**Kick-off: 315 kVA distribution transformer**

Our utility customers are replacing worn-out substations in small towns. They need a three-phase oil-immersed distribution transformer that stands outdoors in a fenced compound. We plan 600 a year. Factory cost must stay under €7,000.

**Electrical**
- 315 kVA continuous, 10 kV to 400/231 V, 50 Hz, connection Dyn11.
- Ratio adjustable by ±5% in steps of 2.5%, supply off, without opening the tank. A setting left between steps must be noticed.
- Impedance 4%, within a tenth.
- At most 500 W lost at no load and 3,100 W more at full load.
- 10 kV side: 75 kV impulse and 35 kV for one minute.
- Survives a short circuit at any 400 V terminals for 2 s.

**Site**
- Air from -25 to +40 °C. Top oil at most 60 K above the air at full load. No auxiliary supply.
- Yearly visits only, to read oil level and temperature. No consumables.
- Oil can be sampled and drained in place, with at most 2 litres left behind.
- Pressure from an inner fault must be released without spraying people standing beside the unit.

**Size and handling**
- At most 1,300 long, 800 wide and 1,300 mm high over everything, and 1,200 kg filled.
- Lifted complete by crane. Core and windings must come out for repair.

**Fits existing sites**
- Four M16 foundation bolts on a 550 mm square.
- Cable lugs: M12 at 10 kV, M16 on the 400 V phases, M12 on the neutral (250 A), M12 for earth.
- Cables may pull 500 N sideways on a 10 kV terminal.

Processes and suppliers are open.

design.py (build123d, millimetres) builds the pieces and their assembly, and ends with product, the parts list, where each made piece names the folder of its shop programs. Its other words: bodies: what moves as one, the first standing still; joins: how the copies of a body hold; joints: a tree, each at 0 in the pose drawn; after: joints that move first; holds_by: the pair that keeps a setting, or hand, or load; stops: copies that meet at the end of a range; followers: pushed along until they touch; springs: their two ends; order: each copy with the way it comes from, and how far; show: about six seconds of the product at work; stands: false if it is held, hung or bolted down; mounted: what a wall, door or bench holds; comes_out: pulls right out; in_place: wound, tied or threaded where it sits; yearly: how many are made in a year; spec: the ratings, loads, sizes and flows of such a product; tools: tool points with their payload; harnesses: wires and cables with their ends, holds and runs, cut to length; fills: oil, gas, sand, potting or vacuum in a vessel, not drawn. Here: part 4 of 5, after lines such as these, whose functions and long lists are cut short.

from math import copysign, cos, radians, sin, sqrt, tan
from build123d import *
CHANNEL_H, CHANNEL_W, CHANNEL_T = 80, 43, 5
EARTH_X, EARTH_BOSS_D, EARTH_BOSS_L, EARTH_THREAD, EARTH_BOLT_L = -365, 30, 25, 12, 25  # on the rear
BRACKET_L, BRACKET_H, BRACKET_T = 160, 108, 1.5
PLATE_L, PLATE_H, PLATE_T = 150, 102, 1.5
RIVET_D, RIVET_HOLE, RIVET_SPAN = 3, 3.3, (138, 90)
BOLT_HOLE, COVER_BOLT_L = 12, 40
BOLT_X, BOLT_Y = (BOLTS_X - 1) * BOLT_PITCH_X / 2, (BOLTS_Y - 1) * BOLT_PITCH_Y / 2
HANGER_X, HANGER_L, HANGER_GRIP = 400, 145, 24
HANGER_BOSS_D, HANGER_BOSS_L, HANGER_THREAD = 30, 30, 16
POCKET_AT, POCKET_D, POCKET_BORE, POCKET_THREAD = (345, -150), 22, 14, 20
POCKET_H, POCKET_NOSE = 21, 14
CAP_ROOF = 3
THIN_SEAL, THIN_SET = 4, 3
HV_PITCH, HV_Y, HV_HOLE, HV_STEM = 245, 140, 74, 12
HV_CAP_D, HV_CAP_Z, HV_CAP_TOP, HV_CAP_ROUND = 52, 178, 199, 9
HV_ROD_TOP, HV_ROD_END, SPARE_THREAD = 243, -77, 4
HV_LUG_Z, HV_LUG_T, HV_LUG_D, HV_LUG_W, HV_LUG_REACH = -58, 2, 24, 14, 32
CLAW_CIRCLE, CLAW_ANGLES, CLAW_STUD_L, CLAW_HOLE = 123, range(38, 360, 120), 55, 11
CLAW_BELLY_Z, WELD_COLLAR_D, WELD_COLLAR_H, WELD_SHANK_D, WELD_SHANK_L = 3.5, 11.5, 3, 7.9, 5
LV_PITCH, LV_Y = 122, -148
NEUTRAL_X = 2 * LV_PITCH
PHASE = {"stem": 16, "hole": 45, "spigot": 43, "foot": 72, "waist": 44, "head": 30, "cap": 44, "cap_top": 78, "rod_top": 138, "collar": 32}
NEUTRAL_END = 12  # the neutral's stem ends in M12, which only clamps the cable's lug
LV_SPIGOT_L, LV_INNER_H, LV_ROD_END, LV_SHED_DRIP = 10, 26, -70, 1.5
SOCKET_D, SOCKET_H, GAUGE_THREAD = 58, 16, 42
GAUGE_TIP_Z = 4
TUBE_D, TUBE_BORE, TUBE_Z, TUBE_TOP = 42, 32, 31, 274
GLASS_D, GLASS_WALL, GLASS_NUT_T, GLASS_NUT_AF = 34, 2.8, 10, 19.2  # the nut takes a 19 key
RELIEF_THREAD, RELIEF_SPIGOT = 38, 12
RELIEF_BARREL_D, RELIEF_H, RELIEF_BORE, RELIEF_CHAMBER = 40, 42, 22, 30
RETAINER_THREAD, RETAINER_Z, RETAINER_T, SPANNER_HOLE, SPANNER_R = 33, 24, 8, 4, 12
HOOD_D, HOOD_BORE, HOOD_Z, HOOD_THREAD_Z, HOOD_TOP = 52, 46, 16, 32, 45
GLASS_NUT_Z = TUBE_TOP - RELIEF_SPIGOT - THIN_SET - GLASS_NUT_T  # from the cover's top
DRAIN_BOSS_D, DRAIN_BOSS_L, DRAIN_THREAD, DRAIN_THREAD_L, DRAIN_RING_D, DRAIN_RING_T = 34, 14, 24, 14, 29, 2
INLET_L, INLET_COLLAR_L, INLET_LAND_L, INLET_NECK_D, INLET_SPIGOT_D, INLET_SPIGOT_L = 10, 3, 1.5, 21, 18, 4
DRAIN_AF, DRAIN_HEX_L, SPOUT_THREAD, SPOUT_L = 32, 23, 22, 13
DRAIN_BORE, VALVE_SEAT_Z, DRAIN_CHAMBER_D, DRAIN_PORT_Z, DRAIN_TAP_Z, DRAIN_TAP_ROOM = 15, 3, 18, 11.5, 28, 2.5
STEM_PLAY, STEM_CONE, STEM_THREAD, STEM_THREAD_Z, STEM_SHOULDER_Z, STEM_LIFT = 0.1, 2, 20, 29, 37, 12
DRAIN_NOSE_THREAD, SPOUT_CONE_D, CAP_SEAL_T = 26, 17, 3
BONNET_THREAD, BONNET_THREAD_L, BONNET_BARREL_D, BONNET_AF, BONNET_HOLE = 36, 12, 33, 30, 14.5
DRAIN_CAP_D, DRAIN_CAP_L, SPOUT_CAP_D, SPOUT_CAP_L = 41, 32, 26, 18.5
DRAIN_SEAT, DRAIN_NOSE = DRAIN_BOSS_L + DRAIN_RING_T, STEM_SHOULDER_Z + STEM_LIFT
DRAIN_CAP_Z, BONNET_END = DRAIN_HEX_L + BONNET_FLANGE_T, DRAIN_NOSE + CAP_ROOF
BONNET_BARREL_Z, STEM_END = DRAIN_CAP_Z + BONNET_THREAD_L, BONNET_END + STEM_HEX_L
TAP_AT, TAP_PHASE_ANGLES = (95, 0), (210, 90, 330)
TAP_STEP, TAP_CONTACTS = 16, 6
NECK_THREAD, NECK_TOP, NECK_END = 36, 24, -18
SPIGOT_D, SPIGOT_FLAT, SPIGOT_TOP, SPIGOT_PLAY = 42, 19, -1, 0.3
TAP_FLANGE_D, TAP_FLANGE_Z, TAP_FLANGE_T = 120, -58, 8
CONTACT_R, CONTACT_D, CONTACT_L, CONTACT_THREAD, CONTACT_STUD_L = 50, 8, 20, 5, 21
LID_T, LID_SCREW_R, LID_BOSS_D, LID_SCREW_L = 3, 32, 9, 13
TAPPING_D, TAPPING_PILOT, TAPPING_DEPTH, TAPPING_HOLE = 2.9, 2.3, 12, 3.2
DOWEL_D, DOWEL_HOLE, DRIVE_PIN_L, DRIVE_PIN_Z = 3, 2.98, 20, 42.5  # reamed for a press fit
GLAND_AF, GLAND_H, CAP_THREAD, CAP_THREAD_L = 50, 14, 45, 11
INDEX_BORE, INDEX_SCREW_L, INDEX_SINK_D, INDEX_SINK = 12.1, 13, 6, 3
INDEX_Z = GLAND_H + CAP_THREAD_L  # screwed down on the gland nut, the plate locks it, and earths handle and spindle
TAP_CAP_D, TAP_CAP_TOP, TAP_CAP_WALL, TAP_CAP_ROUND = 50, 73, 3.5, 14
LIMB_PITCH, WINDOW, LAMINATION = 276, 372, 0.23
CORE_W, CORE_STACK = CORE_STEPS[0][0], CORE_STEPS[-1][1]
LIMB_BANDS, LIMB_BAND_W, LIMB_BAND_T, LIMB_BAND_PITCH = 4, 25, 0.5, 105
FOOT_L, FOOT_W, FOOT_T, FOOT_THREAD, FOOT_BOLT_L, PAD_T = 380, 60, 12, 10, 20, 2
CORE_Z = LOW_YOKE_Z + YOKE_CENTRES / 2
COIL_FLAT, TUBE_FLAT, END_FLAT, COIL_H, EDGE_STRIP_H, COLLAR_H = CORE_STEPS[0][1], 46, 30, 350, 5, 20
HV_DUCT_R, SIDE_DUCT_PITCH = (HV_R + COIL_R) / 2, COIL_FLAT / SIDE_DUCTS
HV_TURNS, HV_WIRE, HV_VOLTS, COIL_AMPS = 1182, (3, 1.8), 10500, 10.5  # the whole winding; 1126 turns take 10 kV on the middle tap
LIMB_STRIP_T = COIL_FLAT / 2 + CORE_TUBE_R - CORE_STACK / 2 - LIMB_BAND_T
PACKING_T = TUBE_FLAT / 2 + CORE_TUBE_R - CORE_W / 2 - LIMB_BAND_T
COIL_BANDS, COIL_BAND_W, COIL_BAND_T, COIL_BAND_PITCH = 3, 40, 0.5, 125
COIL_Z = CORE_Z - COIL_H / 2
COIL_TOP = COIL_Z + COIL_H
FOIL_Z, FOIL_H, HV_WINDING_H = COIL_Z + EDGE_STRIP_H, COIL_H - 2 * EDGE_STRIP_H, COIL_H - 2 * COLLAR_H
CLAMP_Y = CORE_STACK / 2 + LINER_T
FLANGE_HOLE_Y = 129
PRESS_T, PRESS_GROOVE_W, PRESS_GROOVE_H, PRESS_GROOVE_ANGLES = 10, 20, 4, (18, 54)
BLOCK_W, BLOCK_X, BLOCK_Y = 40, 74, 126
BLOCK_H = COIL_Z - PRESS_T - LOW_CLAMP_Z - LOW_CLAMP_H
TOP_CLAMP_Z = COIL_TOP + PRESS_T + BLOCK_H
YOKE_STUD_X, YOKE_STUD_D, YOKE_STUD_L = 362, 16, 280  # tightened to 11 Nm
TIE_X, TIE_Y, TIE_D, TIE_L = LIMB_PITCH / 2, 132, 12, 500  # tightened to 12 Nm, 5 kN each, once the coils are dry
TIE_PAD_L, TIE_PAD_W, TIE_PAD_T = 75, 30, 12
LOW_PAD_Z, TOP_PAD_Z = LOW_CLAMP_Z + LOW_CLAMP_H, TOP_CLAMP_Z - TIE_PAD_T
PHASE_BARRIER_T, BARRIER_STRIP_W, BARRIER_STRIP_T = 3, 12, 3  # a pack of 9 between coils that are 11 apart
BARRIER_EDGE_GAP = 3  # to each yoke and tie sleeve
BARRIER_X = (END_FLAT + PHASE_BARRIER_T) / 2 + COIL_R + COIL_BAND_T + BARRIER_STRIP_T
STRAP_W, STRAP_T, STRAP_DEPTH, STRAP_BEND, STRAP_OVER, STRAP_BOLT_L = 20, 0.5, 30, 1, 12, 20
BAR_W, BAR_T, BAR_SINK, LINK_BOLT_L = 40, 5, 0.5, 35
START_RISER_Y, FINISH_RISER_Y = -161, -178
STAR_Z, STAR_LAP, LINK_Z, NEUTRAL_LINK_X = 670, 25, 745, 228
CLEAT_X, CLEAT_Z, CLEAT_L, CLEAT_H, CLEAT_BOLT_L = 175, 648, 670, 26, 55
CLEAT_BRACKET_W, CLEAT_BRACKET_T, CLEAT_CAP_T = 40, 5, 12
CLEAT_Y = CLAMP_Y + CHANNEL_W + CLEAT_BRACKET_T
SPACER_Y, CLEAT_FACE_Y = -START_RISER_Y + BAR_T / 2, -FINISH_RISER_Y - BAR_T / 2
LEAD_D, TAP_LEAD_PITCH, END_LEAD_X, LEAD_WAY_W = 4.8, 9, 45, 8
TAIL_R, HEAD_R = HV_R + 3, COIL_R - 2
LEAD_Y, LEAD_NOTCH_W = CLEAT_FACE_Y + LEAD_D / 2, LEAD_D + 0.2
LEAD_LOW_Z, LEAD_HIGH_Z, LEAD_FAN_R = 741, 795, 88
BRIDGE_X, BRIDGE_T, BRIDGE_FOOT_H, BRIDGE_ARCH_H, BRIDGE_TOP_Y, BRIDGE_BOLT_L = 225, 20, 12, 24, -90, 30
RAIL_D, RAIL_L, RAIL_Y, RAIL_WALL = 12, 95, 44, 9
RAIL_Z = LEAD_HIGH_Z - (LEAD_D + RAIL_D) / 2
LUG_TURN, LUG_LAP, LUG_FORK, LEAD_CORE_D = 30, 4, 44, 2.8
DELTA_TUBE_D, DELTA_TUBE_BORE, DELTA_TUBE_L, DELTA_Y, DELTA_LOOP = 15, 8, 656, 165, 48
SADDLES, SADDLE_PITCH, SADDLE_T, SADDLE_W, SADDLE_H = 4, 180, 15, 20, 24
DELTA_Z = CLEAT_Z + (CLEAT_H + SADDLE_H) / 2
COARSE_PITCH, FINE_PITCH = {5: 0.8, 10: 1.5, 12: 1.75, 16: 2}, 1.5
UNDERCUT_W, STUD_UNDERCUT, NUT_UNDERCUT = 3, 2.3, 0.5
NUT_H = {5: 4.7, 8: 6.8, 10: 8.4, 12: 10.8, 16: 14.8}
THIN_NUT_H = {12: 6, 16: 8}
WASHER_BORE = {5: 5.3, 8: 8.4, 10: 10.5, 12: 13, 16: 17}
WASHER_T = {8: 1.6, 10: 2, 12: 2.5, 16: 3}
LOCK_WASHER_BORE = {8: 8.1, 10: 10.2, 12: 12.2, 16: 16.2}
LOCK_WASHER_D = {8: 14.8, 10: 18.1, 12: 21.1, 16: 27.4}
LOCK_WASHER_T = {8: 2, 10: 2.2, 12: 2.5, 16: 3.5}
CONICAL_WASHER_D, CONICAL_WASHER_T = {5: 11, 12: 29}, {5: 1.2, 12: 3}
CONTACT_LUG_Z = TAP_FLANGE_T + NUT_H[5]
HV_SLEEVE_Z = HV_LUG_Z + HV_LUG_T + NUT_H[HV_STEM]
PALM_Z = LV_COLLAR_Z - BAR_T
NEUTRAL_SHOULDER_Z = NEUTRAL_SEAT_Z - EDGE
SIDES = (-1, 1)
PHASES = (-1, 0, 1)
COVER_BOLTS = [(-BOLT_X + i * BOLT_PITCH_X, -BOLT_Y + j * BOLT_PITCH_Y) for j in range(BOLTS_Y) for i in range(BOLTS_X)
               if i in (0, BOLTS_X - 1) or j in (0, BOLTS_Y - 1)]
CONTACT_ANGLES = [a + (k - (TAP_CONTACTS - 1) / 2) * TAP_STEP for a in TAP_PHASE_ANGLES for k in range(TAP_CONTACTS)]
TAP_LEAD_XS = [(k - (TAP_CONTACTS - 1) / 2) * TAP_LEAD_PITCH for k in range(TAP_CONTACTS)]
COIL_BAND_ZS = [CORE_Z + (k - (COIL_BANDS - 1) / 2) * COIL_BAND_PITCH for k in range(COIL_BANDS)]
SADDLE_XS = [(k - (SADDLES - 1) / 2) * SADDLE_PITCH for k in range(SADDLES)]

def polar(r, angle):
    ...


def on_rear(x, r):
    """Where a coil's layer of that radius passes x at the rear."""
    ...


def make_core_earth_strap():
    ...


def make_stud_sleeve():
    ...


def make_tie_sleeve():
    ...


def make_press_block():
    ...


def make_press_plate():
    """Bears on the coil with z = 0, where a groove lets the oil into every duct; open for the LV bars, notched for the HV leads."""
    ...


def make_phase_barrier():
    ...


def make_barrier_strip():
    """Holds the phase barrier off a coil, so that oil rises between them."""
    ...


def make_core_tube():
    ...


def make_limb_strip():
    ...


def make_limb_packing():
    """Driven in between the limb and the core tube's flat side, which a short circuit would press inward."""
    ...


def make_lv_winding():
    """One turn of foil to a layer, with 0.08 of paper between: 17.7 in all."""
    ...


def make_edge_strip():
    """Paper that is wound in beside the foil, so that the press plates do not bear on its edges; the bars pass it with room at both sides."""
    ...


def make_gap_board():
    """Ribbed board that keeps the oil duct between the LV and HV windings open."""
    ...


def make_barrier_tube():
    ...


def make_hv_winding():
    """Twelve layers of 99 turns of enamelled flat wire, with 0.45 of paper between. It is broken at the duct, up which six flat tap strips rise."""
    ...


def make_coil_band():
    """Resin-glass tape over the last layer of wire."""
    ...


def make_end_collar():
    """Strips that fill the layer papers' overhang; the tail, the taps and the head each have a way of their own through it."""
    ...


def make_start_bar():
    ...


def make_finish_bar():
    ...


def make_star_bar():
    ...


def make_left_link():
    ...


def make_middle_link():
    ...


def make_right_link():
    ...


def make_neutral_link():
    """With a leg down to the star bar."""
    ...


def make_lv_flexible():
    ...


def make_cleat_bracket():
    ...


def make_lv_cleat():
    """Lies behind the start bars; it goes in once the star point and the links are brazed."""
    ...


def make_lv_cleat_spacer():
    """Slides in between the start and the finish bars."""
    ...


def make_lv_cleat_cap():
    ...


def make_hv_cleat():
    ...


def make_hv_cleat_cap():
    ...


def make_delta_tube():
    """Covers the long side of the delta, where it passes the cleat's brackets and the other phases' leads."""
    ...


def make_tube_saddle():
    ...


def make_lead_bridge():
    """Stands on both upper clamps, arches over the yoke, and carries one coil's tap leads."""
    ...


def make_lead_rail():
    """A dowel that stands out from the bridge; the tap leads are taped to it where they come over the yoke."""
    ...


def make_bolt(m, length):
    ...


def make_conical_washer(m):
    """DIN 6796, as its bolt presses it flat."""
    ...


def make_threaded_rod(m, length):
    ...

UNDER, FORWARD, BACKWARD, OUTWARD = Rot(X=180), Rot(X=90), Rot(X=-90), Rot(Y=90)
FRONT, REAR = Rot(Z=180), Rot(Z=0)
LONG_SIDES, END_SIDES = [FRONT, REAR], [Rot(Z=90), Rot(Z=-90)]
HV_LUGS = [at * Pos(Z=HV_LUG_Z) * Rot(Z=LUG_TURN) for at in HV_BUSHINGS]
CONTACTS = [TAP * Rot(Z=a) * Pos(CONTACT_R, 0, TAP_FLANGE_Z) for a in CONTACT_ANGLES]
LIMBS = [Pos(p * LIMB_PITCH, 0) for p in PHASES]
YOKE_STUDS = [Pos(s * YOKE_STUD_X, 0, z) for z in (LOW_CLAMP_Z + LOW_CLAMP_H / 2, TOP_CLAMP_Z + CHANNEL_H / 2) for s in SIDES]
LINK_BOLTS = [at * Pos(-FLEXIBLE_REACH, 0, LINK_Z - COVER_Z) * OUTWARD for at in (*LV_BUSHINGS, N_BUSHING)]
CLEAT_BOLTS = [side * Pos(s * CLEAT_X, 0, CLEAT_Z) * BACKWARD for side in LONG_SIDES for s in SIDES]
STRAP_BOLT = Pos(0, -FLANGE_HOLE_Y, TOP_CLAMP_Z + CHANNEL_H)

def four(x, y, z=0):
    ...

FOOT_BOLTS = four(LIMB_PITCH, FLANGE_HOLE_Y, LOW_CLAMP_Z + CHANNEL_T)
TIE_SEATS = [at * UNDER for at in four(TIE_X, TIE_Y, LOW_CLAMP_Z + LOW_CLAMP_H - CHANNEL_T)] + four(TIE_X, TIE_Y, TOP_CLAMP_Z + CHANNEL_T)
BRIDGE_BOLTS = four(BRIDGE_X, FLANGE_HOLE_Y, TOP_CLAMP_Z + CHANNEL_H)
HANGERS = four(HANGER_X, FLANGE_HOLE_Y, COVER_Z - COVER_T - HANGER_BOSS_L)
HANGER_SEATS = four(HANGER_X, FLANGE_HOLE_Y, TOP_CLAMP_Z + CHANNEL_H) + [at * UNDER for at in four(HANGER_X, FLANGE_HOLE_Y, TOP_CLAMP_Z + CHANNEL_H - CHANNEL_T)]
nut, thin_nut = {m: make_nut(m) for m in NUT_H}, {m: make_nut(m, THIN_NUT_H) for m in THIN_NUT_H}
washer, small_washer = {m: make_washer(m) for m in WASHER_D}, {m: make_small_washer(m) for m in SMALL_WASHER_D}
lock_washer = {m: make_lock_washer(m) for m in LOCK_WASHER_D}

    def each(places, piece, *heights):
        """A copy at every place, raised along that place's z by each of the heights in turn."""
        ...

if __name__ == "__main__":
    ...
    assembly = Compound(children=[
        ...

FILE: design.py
        *each(FOOT_BOLTS, washer[FOOT_THREAD]),  # Foot washer
        *each(FOOT_BOLTS, lock_washer[FOOT_THREAD], WASHER_T[FOOT_THREAD]),  # Foot lock washer
        *each(FOOT_BOLTS, make_bolt(FOOT_THREAD, FOOT_BOLT_L), WASHER_T[FOOT_THREAD] + LOCK_WASHER_T[FOOT_THREAD]),  # Foot bolt
        *each([at * FORWARD for at in YOKE_STUDS], make_threaded_rod(YOKE_STUD_D, YOKE_STUD_L), YOKE_STUD_L / 2),  # Yoke stud
        *each([at * FORWARD for at in YOKE_STUDS], make_stud_sleeve(), -CLAMP_Y),  # Stud sleeve
        *each([at * way for at in YOKE_STUDS for way in (FORWARD, BACKWARD)], washer[16], CLAMP_Y + CHANNEL_T),  # Yoke washer
        *each([at * way for at in YOKE_STUDS for way in (FORWARD, BACKWARD)], nut[16], CLAMP_Y + CHANNEL_T + WASHER_T[16]),  # Yoke nut
        *each([at * way for at in YOKE_STUDS for way in (FORWARD, BACKWARD)], thin_nut[16], CLAMP_Y + CHANNEL_T + WASHER_T[16] + NUT_H[16]),  # Yoke lock nut
        *each(four(TIE_X, TIE_Y, CORE_Z + TIE_L / 2), make_threaded_rod(TIE_D, TIE_L)),  # Tie rod
        *each(four(TIE_X, TIE_Y, LOW_PAD_Z + TIE_PAD_T), make_tie_sleeve()),  # Tie sleeve
        *each(TIE_SEATS, washer[12]),  # Tie washer
        *each(TIE_SEATS, nut[12], WASHER_T[12]),  # Tie nut
        *each(TIE_SEATS, thin_nut[12], WASHER_T[12] + NUT_H[12]),  # Tie lock nut
        *each(HANGERS, make_threaded_rod(HANGER_THREAD, HANGER_L), HANGER_GRIP),  # Hanger rod
        *each(HANGERS, thin_nut[16], -THIN_NUT_H[16]),  # Hanger lock nut
        *each(HANGER_SEATS, washer[16]),  # Hanger washer
        *each(HANGER_SEATS, nut[16], WASHER_T[16]),  # Hanger nut
        Pos(Z=TOP_CLAMP_Z + CHANNEL_H) * make_core_earth_strap(),  # Core earth strap-1
        *each([STRAP_BOLT], washer[8], STRAP_T, -CHANNEL_T - WASHER_T[8]),  # Strap washer
        STRAP_BOLT * Pos(Z=STRAP_T + WASHER_T[8]) * make_bolt(8, STRAP_BOLT_L),  # Strap bolt-1
        STRAP_BOLT * UNDER * Pos(Z=CHANNEL_T + WASHER_T[8]) * lock_washer[8],  # Strap lock washer-1
        STRAP_BOLT * UNDER * Pos(Z=CHANNEL_T + WASHER_T[8] + LOCK_WASHER_T[8]) * nut[8],  # Strap nut-1

        *each(LIMBS, make_core_tube(), COIL_Z),  # Core tube
        *each([limb * Pos(0, s * ((CORE_STACK + LIMB_STRIP_T) / 2 + LIMB_BAND_T)) for limb in LIMBS for s in SIDES], make_limb_strip(), COIL_Z - PRESS_T),  # Limb strip
        *each([limb * Pos(s * ((CORE_W + PACKING_T) / 2 + LIMB_BAND_T), 0) for limb in LIMBS for s in SIDES], make_limb_packing(), COIL_Z - PRESS_T),  # Limb packing
        *each(LIMBS, make_lv_winding(), FOIL_Z),  # LV winding
        *each(LIMBS, make_edge_strip(), COIL_Z, COIL_TOP - EDGE_STRIP_H),  # Edge strip
        *each(LIMBS, make_gap_board(), COIL_Z),  # Gap board
        *each(LIMBS, make_barrier_tube(), COIL_Z),  # Barrier tube
        *each(LIMBS, make_hv_winding(), COIL_Z + COLLAR_H),  # HV winding
        *each(LIMBS, make_coil_band(), *COIL_BAND_ZS),  # Coil band
        *each(LIMBS, make_end_collar(), COIL_Z, COIL_TOP - COLLAR_H),  # End collar
        *each([limb * end for end in (Pos(Z=COIL_Z) * Rot(Y=180), Pos(Z=COIL_TOP)) for limb in LIMBS], make_press_plate()),  # Press plate
        *each([limb * at for limb in LIMBS for at in four(BLOCK_X, BLOCK_Y)], make_press_block(), COIL_Z - PRESS_T - BLOCK_H, COIL_TOP + PRESS_T),  # Press block
        *each([Pos(s * BARRIER_X, 0) for s in SIDES], make_phase_barrier(), CORE_Z - WINDOW / 2 + BARRIER_EDGE_GAP),  # Phase barrier
        *each([Pos(s * BARRIER_X, 0) * at for s in SIDES for at in four((PHASE_BARRIER_T + BARRIER_STRIP_T) / 2, SIDE_DUCT_PITCH)], make_barrier_strip(), COIL_Z + COLLAR_H),  # Barrier strip

        *each(LIMBS, make_start_bar()),  # Start bar
        *each(LIMBS, make_finish_bar()),  # Finish bar
        Pos(0, START_RISER_Y - BAR_T, STAR_Z) * make_star_bar(),  # Star bar-1
        Pos(-LV_PITCH, 0) * make_left_link(),  # Left link-1
        Pos(0, 0) * make_middle_link(),  # Middle link-1
        Pos(LV_PITCH, 0) * make_right_link(),  # Right link-1
        Pos(NEUTRAL_X, 0) * make_neutral_link(),  # Neutral link-1
        *each([Pos(p * LV_PITCH, LV_Y) for p in PHASES], make_lv_flexible()),  # LV flexible
        Pos(NEUTRAL_X, LV_Y) * make_lv_flexible(),  # Neutral flexible-1
        *each([at * UNDER for at in LINK_BOLTS], make_bolt(12, LINK_BOLT_L), BAR_T + CONICAL_WASHER_T[12]),  # Link bolt
        *each([at * UNDER for at in LINK_BOLTS] + LINK_BOLTS, make_conical_washer(12), BAR_T),  # Link washer
        *each(LINK_BOLTS, nut[12], BAR_T + CONICAL_WASHER_T[12]),  # Link nut
        *each([side * Pos(s * CLEAT_X, CLEAT_Y - CLEAT_BRACKET_T / 2) for side in LONG_SIDES for s in SIDES], make_cleat_bracket(), TOP_CLAMP_Z),  # Cleat bracket
        Pos(0, -SPACER_Y, CLEAT_Z) * make_lv_cleat(),  # LV cleat-1
        FRONT * Pos(0, SPACER_Y, CLEAT_Z) * make_lv_cleat_spacer(),  # LV cleat spacer-1
        FRONT * Pos(0, CLEAT_FACE_Y, CLEAT_Z) * make_lv_cleat_cap(),  # LV cleat cap-1
        REAR * Pos(0, CLEAT_Y, CLEAT_Z) * make_hv_cleat(),  # HV cleat-1
        REAR * Pos(0, CLEAT_FACE_Y, CLEAT_Z) * make_hv_cleat_cap(),  # HV cleat cap-1
        *each([Pos(x, DELTA_Y) for x in SADDLE_XS], make_tube_saddle(), DELTA_Z),  # Tube saddle
        Pos(-DELTA_TUBE_L / 2, DELTA_Y, DELTA_Z) * OUTWARD * make_delta_tube(),  # Delta tube-1
        *each(CLEAT_BOLTS, make_bolt(8, CLEAT_BOLT_L), CLEAT_FACE_Y + CLEAT_CAP_T + WASHER_T[8]),  # Cleat bolt
        *each(CLEAT_BOLTS, washer[8], CLEAT_FACE_Y + CLEAT_CAP_T, CLEAT_Y - CLEAT_BRACKET_T - WASHER_T[8]),  # Cleat washer
        *each(CLEAT_BOLTS, lock_washer[8], CLEAT_Y - CLEAT_BRACKET_T - WASHER_T[8] - LOCK_WASHER_T[8]),  # Cleat lock washer
        *each(CLEAT_BOLTS, nut[8], CLEAT_Y - CLEAT_BRACKET_T - WASHER_T[8] - LOCK_WASHER_T[8] - NUT_H[8]),  # Cleat nut
        *each([Pos(s * BRIDGE_X, 0) for s in SIDES], make_lead_bridge(), TOP_CLAMP_Z + CHANNEL_H),  # Lead bridge
        *each([Pos(s * BRIDGE_X, RAIL_Y, RAIL_Z) * Rot(Y=s * 90) for s in SIDES], make_lead_rail(), -BRIDGE_T / 2),  # Lead rail
        *each(BRIDGE_BOLTS, make_bolt(8, BRIDGE_BOLT_L), BRIDGE_FOOT_H + WASHER_T[8]),  # Bridge bolt
        *each(BRIDGE_BOLTS, washer[8], BRIDGE_FOOT_H),  # Bridge washer
        *each(BRIDGE_BOLTS, lock_washer[8], -CHANNEL_T - LOCK_WASHER_T[8]),  # Bridge lock washer
        *each(BRIDGE_BOLTS, nut[8], -CHANNEL_T - LOCK_WASHER_T[8] - NUT_H[8]),  # Bridge nut
    ])


GREY, RED, GLAZE = "#9aa4a8 paint", "#b5303a paint", "#261f1d glaze"
STEEL, BRASS, COPPER, ALUMINIUM = "mild steel S235", "brass C360", "copper ETP", "aluminium 6061-T6"
CORE_STEEL, BOARD, WOOD = "grain-oriented electrical steel", "#c9a566 pressboard", "beech"
UP, DOWN, NEAR, FAR, LEFT, RIGHT = [0, 0, 1], [0, 0, -1], [0, -1, 0], [0, 1, 0], [-1, 0, 0], [1, 0, 0]
ALL_CONTACTS = len(CONTACT_ANGLES)
CAP_OFF = 360 * TAP_CAP_TOP / FINE_PITCH
DRAIN_CAP_OFF, SPOUT_CAP_OFF, HOOD_OFF, DRAIN_OPEN = (
    360 * lift / FINE_PITCH for lift in (DRAIN_CAP_L, SPOUT_CAP_L, HOOD_TOP, STEM_LIFT))
FAULT_BAR = 0.35  # a fault's gas, with the valve wide open: the tank stays tight, though the fins' folds take a set


def made(material, finish, *names, **more):
    return {name: {"folder": name.lower().replace(" ", "_"), "material": material, "finish": finish, **more} for name in names}


def bought(standard, *names, **more):
    return {name: {"bought": standard, **more} for name in names}

def lock_washers(m, grams, *names):
    size = f"{LOCK_WASHER_BORE[m]} x {LOCK_WASHER_D[m]} x {LOCK_WASHER_T[m]}"
    return bought(f"spring lock washer M{m}, DIN 127 B, {size}", *names, material="zinc steel", finish="zinc steel", grams=grams)


def conical_washers(m, grams, *names):
    size = f"{WASHER_BORE[m]} x {CONICAL_WASHER_D[m]} x {CONICAL_WASHER_T[m]}"
    return bought(f"conical spring washer M{m}, DIN 6796, {size}", *names, material="zinc steel", finish="zinc steel", grams=grams)


def dowels(length, grams, *names):
    return bought(f"hardened dowel pin {DOWEL_D} m6 x {length}, steel, ISO 8734", *names, material="hardened steel, 60 HRC", finish="ground steel", grams=grams)


def thread(male, d, pitch, start, end, y=0):
    """From its tip or mouth to where it ends."""
    return {"male": male, "d": d, "pitch": pitch, "from": [0, y, start], "to": [0, y, end]}


def undercut_thread(male, d, start, shoulder):
    return thread(male, d, FINE_PITCH, start, shoulder + copysign(UNDERCUT_W, start - shoulder))


def rod_threads(d, low_end, low_seat, top_end, top_seat):
    return [thread(True, d, COARSE_PITCH[d], low_end, low_seat + SPARE_THREAD), thread(True, d, COARSE_PITCH[d], top_end, top_seat - SPARE_THREAD)]


def copies(name, count, batch=0):
    """The names of the first count copies of a piece, or of a later batch of as many."""
    return [f"{name}-{batch * count + k + 1}" for k in range(count)]


def put(names, way=UP, travel=60):
    return {"put": [names] if isinstance(names, str) else names, "from": way, "travel": travel}


def tuck(names, *moves):
    """Put under an overhang; the moves (way, travel) lead from the place outward."""
    return {"put": [names] if isinstance(names, str) else names, "path": [[v * travel for v in way] for way, travel in moves]}


def into_channels(names, batch, way, travel):
    """Four of each fastener, two into the open side of each clamp."""
    return [tuck(copies(name, 2, 2 * batch + k), (way, travel), (side, 150)) for name in names for k, side in enumerate((NEAR, FAR))]


def under_rim(name, side):
    """The copies along one side of the tank, brought in between the cover's skirt and the fins."""
    sides = [{-BOLT_Y: NEAR, BOLT_Y: FAR}.get(y, LEFT if x < 0 else RIGHT) for x, y in COVER_BOLTS]
    return tuck([copy for copy, way in zip(copies(name, len(sides)), sides) if way == side], (DOWN, 24), (side, 200))


def wound(*names):
    return {"put": list(names), "in_place": "wound"}


def point(place, x=0, y=0, z=0):
    return [round(v, 3) for v in (place * Pos(x, y, z)).position]


def spring(name, place, z, size, seat, mover):
    return {"copy": name, "from": [seat, point(place, z=z)], "to": [mover, point(place, z=z + size["fitted_length"])]}


def yoke_studs(level):
    """The steps that draw the lower (0) or the upper (1) pair of clamps together."""
    steps = [put(copies("Stud sleeve", 2, level), UP, 120), put(copies("Yoke stud", 2, level), NEAR, 320)]
    for name in ("Yoke washer", "Yoke nut", "Yoke lock nut"):
        steps += [put(copies(name, 4, level)[k::2], way) for k, way in enumerate((NEAR, FAR))]
    return steps


def cleat_bolts(side, *way_out):
    """The steps that bolt the front (0) or the rear (1) cleat; its nuts come along the clamp's channel, behind the brackets."""
    outside, inside = ((NEAR, FAR), (FAR, NEAR))[side]
    steps = [put(copies(name, 2, side), outside, 80) for name in ("Cleat washer", "Cleat bolt")]
    for k, aside in enumerate(((RIGHT, LEFT), (LEFT, RIGHT))[side], 2 * side + 1):
        steps += [tuck(name, (inside, 15), (aside, 40), *way_out) for name in (f"Cleat washer-{k + 4}", f"Cleat lock washer-{k}", f"Cleat nut-{k}")]
    return steps


CLAMPS = copies("Lower clamp", 2) + copies("Upper clamp", 2)
LV_STEMS = [("LV", 1), ("LV", 2), ("LV", 3), ("Neutral", 1)]
PHASE_LINKS = ["Left link-1", "Middle link-1", "Right link-1"]

TANK_STEPS = [
    {"put": ["Tray-1"]}, put(copies("Base channel", 2), DOWN), put("Drain elbow-1", UP, 90),
    put("Tray end-1", LEFT), put("Tray end-2", RIGHT), put(copies("Locator", 4), UP, 90),
    put("Drain boss-1", NEAR), put("Earth boss-1", FAR), put(copies("Corner post", 4)), put(copies("End band", 2)), put(copies("Long band", 2), UP, 80),
    put(copies("Long rim bar", 2)), put(copies("End rim bar", 2)), put(copies("Long stop strip", 2)), put(copies("End stop strip", 2)),
    put("Long fin wall-1", NEAR), put("Long fin wall-2", FAR), put("End fin wall-1", LEFT), put("End fin wall-2", RIGHT),
    *[put(copies(name, 4)[k::2], way) for name, ways in (("Long fin rod", (NEAR, FAR)), ("End fin rod", (LEFT, RIGHT))) for k, way in enumerate(ways)],
    put(copies("Tank hook", 2), NEAR, 160), put(copies("Tank hook", 2, 1), FAR, 160), put("Plate bracket-1", NEAR),
    {"group": "drain valve", "steps": [
        {"put": ["Drain valve body-1"]}, put("Drain inlet-1", FAR), put("Stem O-ring-1", RIGHT)]},
    put("Drain sealing ring-1", NEAR, 160), put("@drain valve", NEAR, 160),  # the bare body swings clear of the fins as it is screwed in
    *[put(name, RIGHT, 220) for name in ("Drain valve stem-1", "Drain bonnet-1", "Drain cap-1")],
    {"group": "spout cap", "steps": [{"put": ["Spout cap-1"]}, put("Drain cap seal-1", RIGHT)]}, tuck("@spout cap", (LEFT, 30), (NEAR, 160)),
]

# On the winding machine the foil is wound on the core tube, with a bar welded to each of its ends
COIL_STEPS = [
    step for k in (1, 2, 3) for step in (
        {"group": f"coil {k}", "steps": [
            {"put": [f"LV winding-{k}"]}, put(f"Start bar-{k}", UP, 500), put(f"Finish bar-{k}", NEAR), put(f"Core tube-{k}", DOWN, 370),
            wound(f"Edge strip-{k}", f"Edge strip-{k + 3}"), wound(f"Gap board-{k}"), wound(f"Barrier tube-{k}"),
            wound(f"End collar-{k}", f"End collar-{k + 3}"), wound(f"HV winding-{k}"), wound(*copies("Coil band", 3 * COIL_BANDS)[k - 1::3])]},
        put(f"@coil {k}", UP, 500))
]

ROTOR_STEPS = [
    {"put": ["Tap rotor-1"]}, put("Tap spindle-1"), put("Cross pin-1", NEAR),
    *[step for k in (1, 2, 3) for step in (
        {"group": f"plunger {k}", "steps": [{"put": [f"Contact plunger-{k}"]}, put(f"Contact spring-{k}", [*polar(-1, TAP_PHASE_ANGLES[k - 1]), 0], 20)]},
        put(f"@plunger {k}", DOWN, 20))],
    put(copies("Contact roller", 3), DOWN, 20), put("Rotor lid-1", DOWN), put(copies("Lid screw", 3), DOWN),
    put("Spindle O-ring-1", UP, 80), put("Spindle O-ring-2", UP, 80),
]

TAP_STEPS = [
    {"put": ["Tap base-1"]}, put(copies("Fixed contact", ALL_CONTACTS), DOWN), put(copies("Contact nut", ALL_CONTACTS), UP, 90),
    {"group": "rotor", "steps": ROTOR_STEPS}, put("@rotor", DOWN, 170), put("Spindle clip-1", LEFT), put("Tap gasket-1", UP, 90),
]

COVER_STEPS = [
    {"put": ["Cover-1"]}, put("Cover insert-1"), put(copies("Lifting lug", 2)), put("Gauge socket-1"), put("Thermometer pocket-1", UP, 130),
    put(copies("Hanger boss", 4), DOWN), put(copies("Cover rib", 2), DOWN), put(copies("Claw stud", 9)),
    {"group": "tap changer", "steps": TAP_STEPS}, put("@tap changer", DOWN, 190), put("Gland nut-1", UP, 80), put("Index plate-1"), put(copies("Index screw", 2)),
    put("Drive pin-1", NEAR), {"group": "handle", "steps": [{"put": ["Tap handle-1"]}, put(copies("Index pin", 2), DOWN)]}, put("@handle"),
    put("Handle spring-1"), put("Spindle clip-2", LEFT),
    put(copies("HV foot gasket", 3), UP, 70),
    *[step for k, colour in enumerate(("Red", "Green", "Yellow"), 1) for step in (
        {"group": f"HV bushing {k}", "steps": [
            {"put": [f"HV rod-{k}"]}, put(f"HV rod collar-{k}", UP, 120), put(f"HV collar pad-{k}", UP, 120), put(f"HV porcelain-{k}", UP, 320),
            put(f"Small rod seal-{k}", UP, 80), put(f"HV cap-{k}", UP, 80), put(f"HV washer-{k}"), put(f"HV nut-{k}"),
            put(f"HV rod sleeve-{k}", DOWN, 240), put(f"HV rod spacer-{k}", DOWN), put(f"HV nut-{k + 3}", DOWN),
            *[put(name, [*polar(1, a), 0]) for name, a in zip(copies(f"{colour} claw", 3), CLAW_ANGLES)]]},
        put(f"@HV bushing {k}", UP, 170))],
    *[put(copies(name, 9), UP, 20) for name in ("Claw washer", "Claw lock washer", "Claw nut")],
    put(copies("LV foot gasket", 3) + ["Neutral foot gasket-1"]), put(copies("LV porcelain", 3) + ["Neutral porcelain-1"]),
    put(copies("LV inner pad", 3) + ["Neutral inner pad-1"], DOWN), put(copies("LV inner insulator", 3) + ["Neutral inner insulator-1"], DOWN),
    *[step for kind, k in LV_STEMS for step in (
        {"group": f"{kind} stem {k}", "steps": [{"put": [f"{kind} rod-{k}"]}, put(f"{kind} rod collar-{k}", DOWN), put(f"{kind} collar pad-{k}", UP, 200)]},
        put(f"@{kind} stem {k}", DOWN, 200))],
    put(copies("Large rod seal", 4), UP, 100), put(copies("LV cap", 3) + ["Neutral cap-1"], UP, 100),
    put(copies("LV washer", 3) + ["Neutral washer-1"], UP, 80), put(copies("LV nut", 3) + ["Neutral seat nut-1"], UP, 80),
    put(copies("Hanger rod", 4), DOWN), put(copies("Hanger lock nut", 4), DOWN, 170), put(copies("Hanger nut", 4), DOWN, 70), put(copies("Hanger washer", 4), DOWN),
]

ACTIVE_STEPS = [
    {"put": ["Lower yoke-1"]}, put(copies("Outer limb", 2) + ["Middle limb-1"], UP, 150), wound(*copies("Limb band", 3 * LIMB_BANDS)),
    put("Clamp liner-1", NEAR), put("Clamp liner-2", FAR),
    *[step for k, way in enumerate((NEAR, FAR)) for step in (
        {"group": f"lower clamp {k + 1}", "steps": [{"put": [f"Lower clamp-{k + 1}"]}, put(copies("Tie pad", 2, k))]},
        put(f"@lower clamp {k + 1}", way))],
    *yoke_studs(0), put(copies("Foot pad", 2), DOWN), put(copies("Core foot", 2), DOWN),
    *into_channels(("Foot washer", "Foot lock washer", "Foot bolt"), 0, UP, 30),
    put(copies("Press block", 12), UP, 550), put(copies("Press plate", 3), UP, 520), *COIL_STEPS, put(copies("Limb strip", 6) + copies("Limb packing", 6), UP, 550),
    put(copies("Press plate", 3, 1), UP, 190), put(copies("Press block", 12, 1), UP, 180),
    *[step for k in (1, 2) for step in (
        {"group": f"phase barrier {k}", "steps": [
            {"put": [f"Phase barrier-{k}"]}, *[put(copies("Barrier strip", 4, k - 1)[i::2], way) for i, way in enumerate((LEFT, RIGHT))]]},
        tuck(f"@phase barrier {k}", ((LEFT, RIGHT)[k - 1], 1), (UP, 550)))],
    put(copies("Tie rod", 4), UP, 610), *into_channels(("Tie washer", "Tie nut", "Tie lock nut"), 0, DOWN, 35), put(copies("Tie sleeve", 4), UP, 570),
    put("Upper yoke-1", UP, 180), put(copies("Clamp liner", 2, 1), UP, 140),
    *[step for k, way in enumerate((NEAR, FAR)) for step in (
        {"group": f"upper clamp {k + 1}", "steps": [{"put": [f"Upper clamp-{k + 1}"]}, put(copies("Tie pad", 2, k + 2), DOWN), put(copies("Cleat bracket", 2, k), way)]},
        put(f"@upper clamp {k + 1}", UP, 140))],
    *yoke_studs(1), *into_channels(("Tie washer", "Tie nut", "Tie lock nut"), 1, UP, 32),
    put("Core earth strap-1", UP, 80), put("Strap washer-1"), put("Strap bolt-1"),
    *[tuck(name, (DOWN, 25), (LEFT, 50), (NEAR, 150)) for name in ("Strap washer-2", "Strap lock washer-1", "Strap nut-1")],
    put("Star bar-1", UP, 100), put("Neutral link-1", UP, 100), put(PHASE_LINKS, NEAR, 80),
    tuck("LV cleat-1", (UP, 62), (RIGHT, 800)), put("LV cleat spacer-1", RIGHT, 800), put("LV cleat cap-1", NEAR), *cleat_bolts(0, (UP, 23), (NEAR, 30), (UP, 150)),
    tuck(copies("Lead bridge", 2), (UP, 25), (FAR, 400)), put("Lead rail-1", LEFT), put("Lead rail-2", RIGHT),
    put(copies("Bridge washer", 4), UP, 50), put(copies("Bridge bolt", 4), UP, 50),
    *[tuck(f"{name}-{k + 1}", (DOWN, 32), ((LEFT, RIGHT)[k % 2], 80), ((NEAR, FAR)[k // 2], 150))
      for k in range(4) for name in ("Bridge lock washer", "Bridge nut")],
    put(copies("LV flexible", 3) + ["Neutral flexible-1"]), tuck(copies("Link washer", 4), (LEFT, 10), (UP, 100)), tuck(copies("Link bolt", 4), (LEFT, 36), (UP, 33), (NEAR, 100)),
    *[tuck(names, (RIGHT, 75), (UP, 100)) for names in (copies("Link washer", 4, 1), copies("Link nut", 4))],
    {"group": "cover", "steps": COVER_STEPS}, put("@cover", UP, 160),
    *into_channels(("Hanger washer", "Hanger nut"), 1, DOWN, 28),
    *[tuck(copies(f"LV {name}", 3, k) + [f"Neutral {name}-{n}"], (DOWN, 28), (RIGHT, 36), (UP, 20), (NEAR, 150))
      for name, k, n in (("washer", 3, 2), ("lock washer", 0, 1), ("nut", 2, 1))],
    put("HV cleat-1", FAR), put(copies("Tube saddle", SADDLES), FAR), put("Delta tube-1", LEFT, 850),
    # The delta's long lead is threaded first; the line leads are bent out from under the cover and brazed to their lugs, which are bolted on last
    *[tuck(copies(f"HV {name}", 3, k), (DOWN, 24), (FAR, 150)) for name, k in (("lug", 0), ("washer", 3), ("lock washer", 0), ("nut", 2))],
    put("HV cleat cap-1", FAR), *cleat_bolts(1, (UP, 43), (FAR, 150)),
    *[tuck([name for name, a in zip(names, CONTACT_ANGLES) if cos(radians(a)) * way[0] > 0], (UP, 12), (way, to_rib), (DOWN, 30), (way, 300))
      for names in (copies("Contact washer", ALL_CONTACTS), copies("Contact nut", ALL_CONTACTS, 1)) for way, to_rib in ((LEFT, 415), (RIGHT, 230))],
]

# Supply: 10 kV, 18.2 A from the line to the three HV rods. The windings stand C, B, A from the left and lie in delta (10.5 A)
# from A to B, B to C and C to A, so that the star leads by 30 degrees (Dyn11).
# Six taps of each winding reach the tap changer, whose roller closes the winding's break. The 400 V, 455 A side is bars and flexibles.
LEAD = "6 mm2 paper brown"
# Free lengths of the leads between their holds, by winding
TAP_TO_CLEAT, HEAD_TO_CLEAT, TAIL_TO_CLEAT, CLEAT_TO_TUBE, FORK_TO_LUG = 80, 77, 91, 193, 15
CLEAT_TO_RAIL, RAIL_TO_BRIDGE = 246, (51, 85, 118, 148, 174, 194)
TO_CONTACT = ((261, 260, 266, 278, 294, 315), (359, 340, 325, 313, 307, 306), (125, 104, 88, 76, 70, 71))
HEAD_TO_FORK, TAIL_TO_FORK = (176, 165, 161), (241, 264, 208)


def coil_lead(k, x, r):
    """Where a lead leaves the layer of that radius in HV winding k, where it is clear of the collar, and where the cleat grips it."""
    return ({"on": f"HV winding-{k + 1}", "by": "lead", "at": point(LIMBS[k], *on_rear(x, r), COIL_TOP - COLLAR_H), "out": UP},
            point(LIMBS[k], *on_rear(x, r), COIL_TOP + LEAD_D),
            {"by": "HV cleat cap-1", "at": point(LIMBS[k], x, LEAD_Y, CLEAT_Z), "along": UP, "after": "HV cleat cap-1"})


def tap_lead(k, i):
    """From winding k up through the cleat, over the clamp and the yoke to its fixed contact i."""
    n = k * TAP_CONTACTS + i
    coil, clear, grip = coil_lead(k, -TAP_LEAD_XS[i], HV_DUCT_R)
    x, fan = grip["at"][0], point(CONTACTS[n], LEAD_FAN_R - CONTACT_R, z=CONTACT_LUG_Z)
    holds, riser = {"cleat": grip}, [x, LEAD_Y, LEAD_LOW_Z]
    if PHASES[k]:
        holds["rail"] = {"by": "tape", "on": f"Lead rail-{k // 2 + 1}", "at": [x, RAIL_Y, LEAD_HIGH_Z], "along": NEAR}
        holds["bridge"] = {"by": "tape", "on": f"Lead bridge-{k // 2 + 1}", "at": [PHASES[k] * BRIDGE_X, fan[1], LEAD_HIGH_Z], "along": RIGHT}
        way = [CLEAT_TO_RAIL, riser, [x, CLAMP_Y, LEAD_LOW_Z], [x, RAIL_Y + 20, LEAD_HIGH_Z], "rail",
               RAIL_TO_BRIDGE[::-PHASES[k]][i], [x, fan[1], LEAD_HIGH_Z], "bridge", TO_CONTACT[k][i]]
    else:
        way = [TO_CONTACT[k][i], riser, *[[at, HV_Y - i * TAP_LEAD_PITCH, LEAD_LOW_Z] for at in (x, fan[0])]]
    return {"name": f"Tap {'CBA'[k]}{i + 1}", "after": "Delta tube-1",
            "ends": {"coil": coil, "contact": {"on": f"Fixed contact-{n + 1}", "by": "ring M5", "at": point(CONTACTS[n], z=CONTACT_LUG_Z),
                                               "out": [*polar(1, CONTACT_ANGLES[n]), 0], "row": UP}},
            "holds": holds,
            "runs": [{"via": ["coil", TAP_TO_CLEAT, clear, "cleat", *way, fan, "contact"], "dressed": True}],
            "wires": [[f"{'CBA'[k]}{i + 1}", "coil.1", "contact.1", LEAD, COIL_AMPS]]}


def line_leads(k):
    """The head of winding k and the tail of the next to the right, brazed side by side to the lug of bushing k."""
    head, head_clear, head_grip = coil_lead(k, END_LEAD_X, HEAD_R)
    tail, tail_clear, tail_grip = coil_lead((k + 1) % 3, -END_LEAD_X, TAIL_R)
    lug, out = HV_LUGS[k] * Pos(Z=HV_LUG_T + LEAD_CORE_D / 2), [*polar(1, LUG_TURN), 0]
    fork, x = point(lug, LUG_FORK), tail_grip["at"][0]
    holds = {"head cleat": head_grip, "tail cleat": tail_grip, "fork": {"at": fork, "along": out}}
    rise = ["tail", TAIL_TO_CLEAT, tail_clear, [x, LEAD_Y, CLEAT_Z - CLEAT_H], "tail cleat"]
    ways = [["head", HEAD_TO_CLEAT, head_clear, "head cleat", HEAD_TO_FORK[k], [fork[0] + 38, LEAD_Y, LEAD_LOW_Z + 15], "fork", FORK_TO_LUG, "lug"]]
    if k < 2:
        ways.append([*rise, TAIL_TO_FORK[k], [x, LEAD_Y, DELTA_Z + 10], [fork[0] + 60, LEAD_Y, fork[2]], "fork"])
    else:  # the long side of the delta lies loose in its tube, and is taped to it at both mouths
        mouth = DELTA_TUBE_L / 2
        holds |= {name: {"by": "tape", "on": "Delta tube-1", "at": [s * mouth, DELTA_Y, DELTA_Z], "along": RIGHT} for name, s in zip(("tube in", "tube out"), SIDES)}
        turn, top = x - DELTA_LOOP, DELTA_Z + DELTA_LOOP
        ways += [[*rise, CLEAT_TO_TUBE, [x, LEAD_Y, top], [turn, LEAD_Y, top], [turn, DELTA_Y + 3, DELTA_Z], "tube in"],
                 ["tube in", DELTA_TUBE_L, "tube out"],
                 ["tube out", TAIL_TO_FORK[k], [-turn, DELTA_Y + 3, DELTA_Z], [-turn, LEAD_Y, LEAD_LOW_Z], [-x, LEAD_Y, fork[2]], "fork"]]
    # "solder" is a silver braze, made before the lug is bolted to its rod
    return {"name": f"Line {'CBA'[k]}", "after": "Delta tube-1",
            "ends": {"head": head, "tail": tail,
                     "lug": {"on": f"HV lug-{k + 1}", "by": "solder", "at": point(lug, HV_LUG_REACH - LUG_LAP), "out": out,
                             "row": [*polar(1, LUG_TURN - 90), 0], "pitch": LEAD_NOTCH_W}},
            "holds": holds,
            "runs": [{"via": way, "dressed": way[0] != "tube in"} for way in ways],
            "wires": [["CBA"[k], f"{end}.1", f"lug.{pin}", LEAD, COIL_AMPS] for pin, end in enumerate(("head", "tail"), 1)]}


product = {
    "name": "Three-phase oil-immersed distribution transformer, 315 kVA, 10/0.4 kV",
    "yearly": 600,
    "pieces": {
        **made(STEEL, GREY, "Base channel", "Tray", "Tray end", "Corner post", "Long band", "End band", "Long rim bar", "End rim bar", "Long stop strip",
               "End stop strip", "Long fin rod", "End fin rod", "Tank hook", "Locator", "Plate bracket", "Cover", "Cover rib", "Lifting lug"),
        **made(STEEL, GREY, "Long fin wall", "End fin wall"),  # cold-rolled strip
        **made("stainless steel 304", GREY, "Cover insert"),
        **made(STEEL, GREY, "Earth boss", threads=[thread(False, EARTH_THREAD, COARSE_PITCH[EARTH_THREAD], EARTH_BOSS_L, 0)]),
        **made(STEEL, GREY, "Drain boss", threads=[thread(False, DRAIN_THREAD, FINE_PITCH, DRAIN_BOSS_L, 0)]),
        **made(STEEL, GREY, "Hanger boss", threads=[thread(False, HANGER_THREAD, COARSE_PITCH[HANGER_THREAD], HANGER_BOSS_L, 0)]),
        **made(STEEL, GREY, "Gauge socket", threads=[thread(False, GAUGE_THREAD, FINE_PITCH, SOCKET_H, 0)]),
        **made(STEEL, GREY, "Thermometer pocket", threads=[undercut_thread(True, POCKET_THREAD, POCKET_H + POCKET_NOSE, POCKET_H)]),
        **made("brass C260", "#54483f paint", "Rating plate"),
        **made(BRASS, "#4d5150 paint", "Drain valve body", threads=[
            undercut_thread(True, SPOUT_THREAD, -SPOUT_L, 0), undercut_thread(True, DRAIN_NOSE_THREAD, DRAIN_NOSE, DRAIN_HEX_L),
            thread(False, STEM_THREAD, FINE_PITCH, DRAIN_NOSE, DRAIN_TAP_Z)]),
        **made(BRASS, "#4d5150 paint", "Drain inlet", threads=[undercut_thread(True, DRAIN_THREAD, -DRAIN_THREAD_L, -INLET_LAND_L)]),
        **made(BRASS, "brass", "Drain valve stem", threads=[thread(True, STEM_THREAD, FINE_PITCH, STEM_THREAD_Z, STEM_SHOULDER_Z)]),
        **made(BRASS, "#7d3f44 paint", "Drain bonnet", threads=[
            undercut_thread(False, DRAIN_NOSE_THREAD, DRAIN_HEX_L, DRAIN_NOSE), undercut_thread(True, BONNET_THREAD, BONNET_BARREL_Z, DRAIN_CAP_Z)]),
        **made(ALUMINIUM, GREY, "Drain cap", threads=[undercut_thread(False, BONNET_THREAD, 0, DRAIN_CAP_L - CAP_ROOF)]),
        **made(ALUMINIUM, GREY, "Spout cap", threads=[undercut_thread(False, SPOUT_THREAD, 0, SPOUT_CAP_L - CAP_ROOF)]),
        **made("rubber NBR", "black rubber", "Cover gasket", "HV foot gasket", "LV foot gasket", "Small rod seal", "Large rod seal",
               "Gauge gasket", "Glass seal", "Relief seat", "Tap gasket", "Drain cap seal"),
        **made("rubber NBR", "black rubber", "Filler seal", folder="glass_seal"),
        **made("rubber NBR", "black rubber", "Neutral foot gasket", folder="lv_foot_gasket"),
        **made("porcelain", GLAZE, "HV porcelain", "HV cap", "LV porcelain", "LV cap", "LV inner insulator"),
        **made("porcelain", GLAZE, "Neutral porcelain", folder="lv_porcelain"),
        **made("porcelain", GLAZE, "Neutral cap", folder="lv_cap"),
        **made("porcelain", GLAZE, "Neutral inner insulator", folder="lv_inner_insulator"),
        **made(BRASS, "tin", "HV rod", threads=rod_threads(HV_STEM, HV_ROD_END, HV_SLEEVE_Z, HV_ROD_TOP, HV_CAP_TOP)),
        **made(BRASS, "tin", "HV rod collar"),
        **made(BRASS, "brass", "Relief disc", "Index plate", "Tap handle"),
        **made(COPPER, "tin", "LV rod", threads=rod_threads(PHASE["stem"], LV_ROD_END, PALM_Z, PHASE["rod_top"], PHASE["cap_top"])),
        **made(COPPER, "tin", "Neutral rod", threads=[
            *rod_threads(PHASE["stem"], LV_ROD_END, PALM_Z, NEUTRAL_SHOULDER_Z, PHASE["cap_top"]),
            thread(True, NEUTRAL_END, COARSE_PITCH[NEUTRAL_END], PHASE["rod_top"], NEUTRAL_SHOULDER_Z + SPARE_THREAD)]),
        **made(ALUMINIUM, "#8f3042 paint", "Red claw", folder="claw"),
        **made(ALUMINIUM, "#4f9a74 paint", "Green claw", folder="claw"),
        **made(ALUMINIUM, "#9a9248 paint", "Yellow claw", folder="claw"),
        **made("pressboard", BOARD, "HV collar pad", "LV collar pad", "HV rod spacer", "Clamp liner", "Foot pad", "Phase barrier", "Barrier strip",
               "Limb packing", "Limb strip"),
        **made("pressboard", BOARD, "Neutral collar pad", folder="lv_collar_pad"),
        **made("cork", "#8a6a48 cork", "LV inner pad"),  # nitrile-bonded cork, snug on the spigot
        **made("cork", "#8a6a48 cork", "Neutral inner pad", folder="lv_inner_pad"),
        **made(STEEL, GREY, "Gauge foot", threads=[undercut_thread(True, GAUGE_THREAD, GAUGE_TIP_Z, SOCKET_H + THIN_SET)]),
        **made(STEEL, GREY, "Gauge tube", threads=[undercut_thread(False, RELIEF_THREAD, TUBE_TOP, GLASS_NUT_Z)]),
        **made(BRASS, "brass", "Glass nut", threads=[thread(True, RELIEF_THREAD, FINE_PITCH, GLASS_NUT_Z, GLASS_NUT_Z + GLASS_NUT_T)]),
        **made(ALUMINIUM, "aluminium", "Float guide", "Float rod"),
        **made("borosilicate glass 3.3", "clear", "Gauge glass"),
        **made("foam", "black plastic", "Float"),  # hard closed-cell nitrile
        **made("PA6", "#3f5f86 plastic", "Level marker"),
        **made(BRASS, "nickel", "Relief valve body", threads=[
            undercut_thread(True, RELIEF_THREAD, -RELIEF_SPIGOT, 0), thread(True, RELIEF_BARREL_D, FINE_PITCH, RELIEF_H, HOOD_THREAD_Z - SPARE_THREAD),
            undercut_thread(False, RETAINER_THREAD, RELIEF_H, RETAINER_Z)]),
        **made(BRASS, "brass", "Relief retainer", threads=[thread(True, RETAINER_THREAD, FINE_PITCH, RETAINER_Z, RETAINER_Z + RETAINER_T)]),
        **made(ALUMINIUM, RED, "Relief hood", threads=[undercut_thread(False, RELIEF_BARREL_D, HOOD_THREAD_Z, RELIEF_H)]),
        **made("stainless steel 304", "stainless steel", "Relief spring", "Contact spring", "Handle spring", "Tap spindle"),  # the springs of hard-drawn wire
        **made("BMC", "#6b3a26 plastic", "Tap base", threads=[thread(True, NECK_THREAD, FINE_PITCH, NECK_TOP, SPIGOT_TOP)]),
        **made("BMC", "#6b3a26 plastic", "Tap rotor", "Contact plunger"),
        **made("G10 laminate", "#b7b56a plastic", "Rotor lid"),
        **made(ALUMINIUM, "black paint", "Gland nut", threads=[
            thread(False, NECK_THREAD, FINE_PITCH, INDEX_Z, 0), undercut_thread(True, CAP_THREAD, INDEX_Z, GLAND_H)]),
        **made(BRASS, "silver", "Fixed contact", threads=[thread(True, CONTACT_THREAD, COARSE_PITCH[CONTACT_THREAD], CONTACT_STUD_L, TAP_FLANGE_T - 2)]),
        **made(COPPER, "silver", "Contact roller"),
        **made("PBT-GF30", "#963a3e plastic", "Tap cap", threads=[thread(False, CAP_THREAD, FINE_PITCH, 0, CAP_THREAD_L + 2)]),
        **made(CORE_STEEL, "#6d737a steel", "Lower yoke", "Upper yoke", "Outer limb", "Middle limb"),
        **made(STEEL, "#d8d8d0 paint", "Lower clamp", "Upper clamp", "Tie pad", "Cleat bracket"),
        **made(STEEL, "#d8d8d0 paint", "Core foot", threads=[thread(False, FOOT_THREAD, COARSE_PITCH[FOOT_THREAD], FOOT_T, 0, y=s * FLANGE_HOLE_Y) for s in SIDES]),
        **made("insulation winding", BOARD, "Core tube", "Gap board", "Barrier tube", "End collar", "Edge strip", "Stud sleeve", "Tie sleeve", "HV rod sleeve",
               "Delta tube"),
        **made("insulation winding", "#7fbf9a plastic", "Limb band", "Coil band"),  # resin-glass tape
        **made("copper winding", "copper", "LV winding", "HV winding"),
        **made("laminated pressboard", BOARD, "Press plate"),
        **made("densified wood", WOOD, "Press block", "LV cleat", "LV cleat spacer", "LV cleat cap", "HV cleat", "HV cleat cap", "Lead bridge", "Lead rail",
               "Tube saddle"),
        **made(COPPER, "copper", "Start bar", "Finish bar", "Star bar"),
        **made(COPPER, "tin", "Left link", "Middle link", "Right link", "Neutral link", "LV rod collar", "Core earth strap", "HV lug"),
        **made(COPPER, "tin", "Neutral rod collar", folder="lv_rod_collar"),
        **made(COPPER, "tin", "Cover earth strap", flexible=True),  # soft strip, sprung over the skirt
        **made("laminated busbar copper", "tin", "LV flexible"),
        **made("laminated busbar copper", "tin", "Neutral flexible", folder="lv_flexible"),

        **bought(f"ISO4017 M10x{COVER_BOLT_L}", "Cover bolt"), **bought(f"ISO4017 M12x{LINK_BOLT_L}", "Link bolt"),
        **bought(f"ISO4017 M{EARTH_THREAD}x{EARTH_BOLT_L}", "Earth bolt"), **bought(f"ISO4017 M{FOOT_THREAD}x{FOOT_BOLT_L}", "Foot bolt"),
        **bought(f"ISO4017 M8x{STRAP_BOLT_L}", "Strap bolt"), **bought(f"ISO4017 M8x{CLEAT_BOLT_L}", "Cleat bolt"),
        **bought(f"ISO4017 M8x{BRIDGE_BOLT_L}", "Bridge bolt"), **bought("ISO4032 M8", "Strap nut", "Cleat nut", "Bridge nut"),
        **bought("ISO4032 M10", "Cover nut", "Claw nut"),
        **bought("ISO4032 M12", "Tie nut", "Link nut"), **bought("ISO4032 M16", "Yoke nut", "Hanger nut"),
        **bought("ISO4035 M12", "Tie lock nut"), **bought("ISO4035 M16", "Yoke lock nut", "Hanger lock nut"),
        **bought("ISO7089 M8", "Strap washer", "Cleat washer", "Bridge washer"), **bought("ISO7089 M10", "Cover washer", "Rim washer", "Claw washer", "Foot washer"),
        **bought("ISO7089 M12", "Earth washer", "Tie washer"), **bought("ISO7089 M16", "Yoke washer", "Hanger washer"),
        **lock_washers(8, 1.6, "Strap lock washer", "Cleat lock washer", "Bridge lock washer"),
        **lock_washers(10, 2.6, "Rim lock washer", "Claw lock washer", "Foot lock washer"),
        **lock_washers(12, 4, "HV lock washer"), **lock_washers(16, 9, "LV lock washer", "Neutral lock washer"),
        **conical_washers(5, 0.7, "Contact washer"), **conical_washers(12, 12.2, "Link washer"),
        **bought("ISO4032 M5", "Contact nut", material="brass", finish="brass"),
        **bought("ISO4032 M12", "HV nut", "Neutral terminal nut", material="brass", finish="tin"),
        **bought("ISO4032 M16", "Neutral seat nut", material="brass", finish="tin"),
        **bought("ISO7089 M12", "Neutral terminal washer", material="brass", finish="tin"),
        **bought("ISO4035 M12", "HV terminal nut", material="brass", finish="tin"), **bought("ISO4035 M16", "LV nut", "Neutral nut", material="brass", finish="tin"),
        **bought("small washer M12, ISO 7092, 13 x 20 x 2, tinned brass", "HV washer", material="brass", finish="tin", grams=3),
        **bought("small washer M16, ISO 7092, 17 x 28 x 2.5, tinned brass", "LV washer", "Neutral washer", material="brass", finish="tin", grams=8),
        **bought(f"ROD M{YOKE_STUD_D}x{YOKE_STUD_L}", "Yoke stud"), **bought(f"ROD M{HANGER_THREAD}x{HANGER_L}", "Hanger rod"),
        **bought(f"ROD M{TIE_D}x{TIE_L}", "Tie rod"),
        **bought(f"weld stud M10 x {CLAW_STUD_L}, ISO 13918 RD, steel 4.8", "Claw stud", material=STEEL, finish="zinc steel", grams=28,
                 threads=[thread(True, 10, COARSE_PITCH[10], CLAW_STUD_L, WELD_SHANK_L)]),
        **bought(f"RIVET {RIVET_D}x{PLATE_T + BRACKET_T:g}", "Plate rivet", finish="#54483f paint"),
        **bought(f"TAPPING {TAPPING_D}x{INDEX_SCREW_L}", "Index screw"), **bought(f"TAPPING {TAPPING_D}x{LID_SCREW_L}", "Lid screw"),
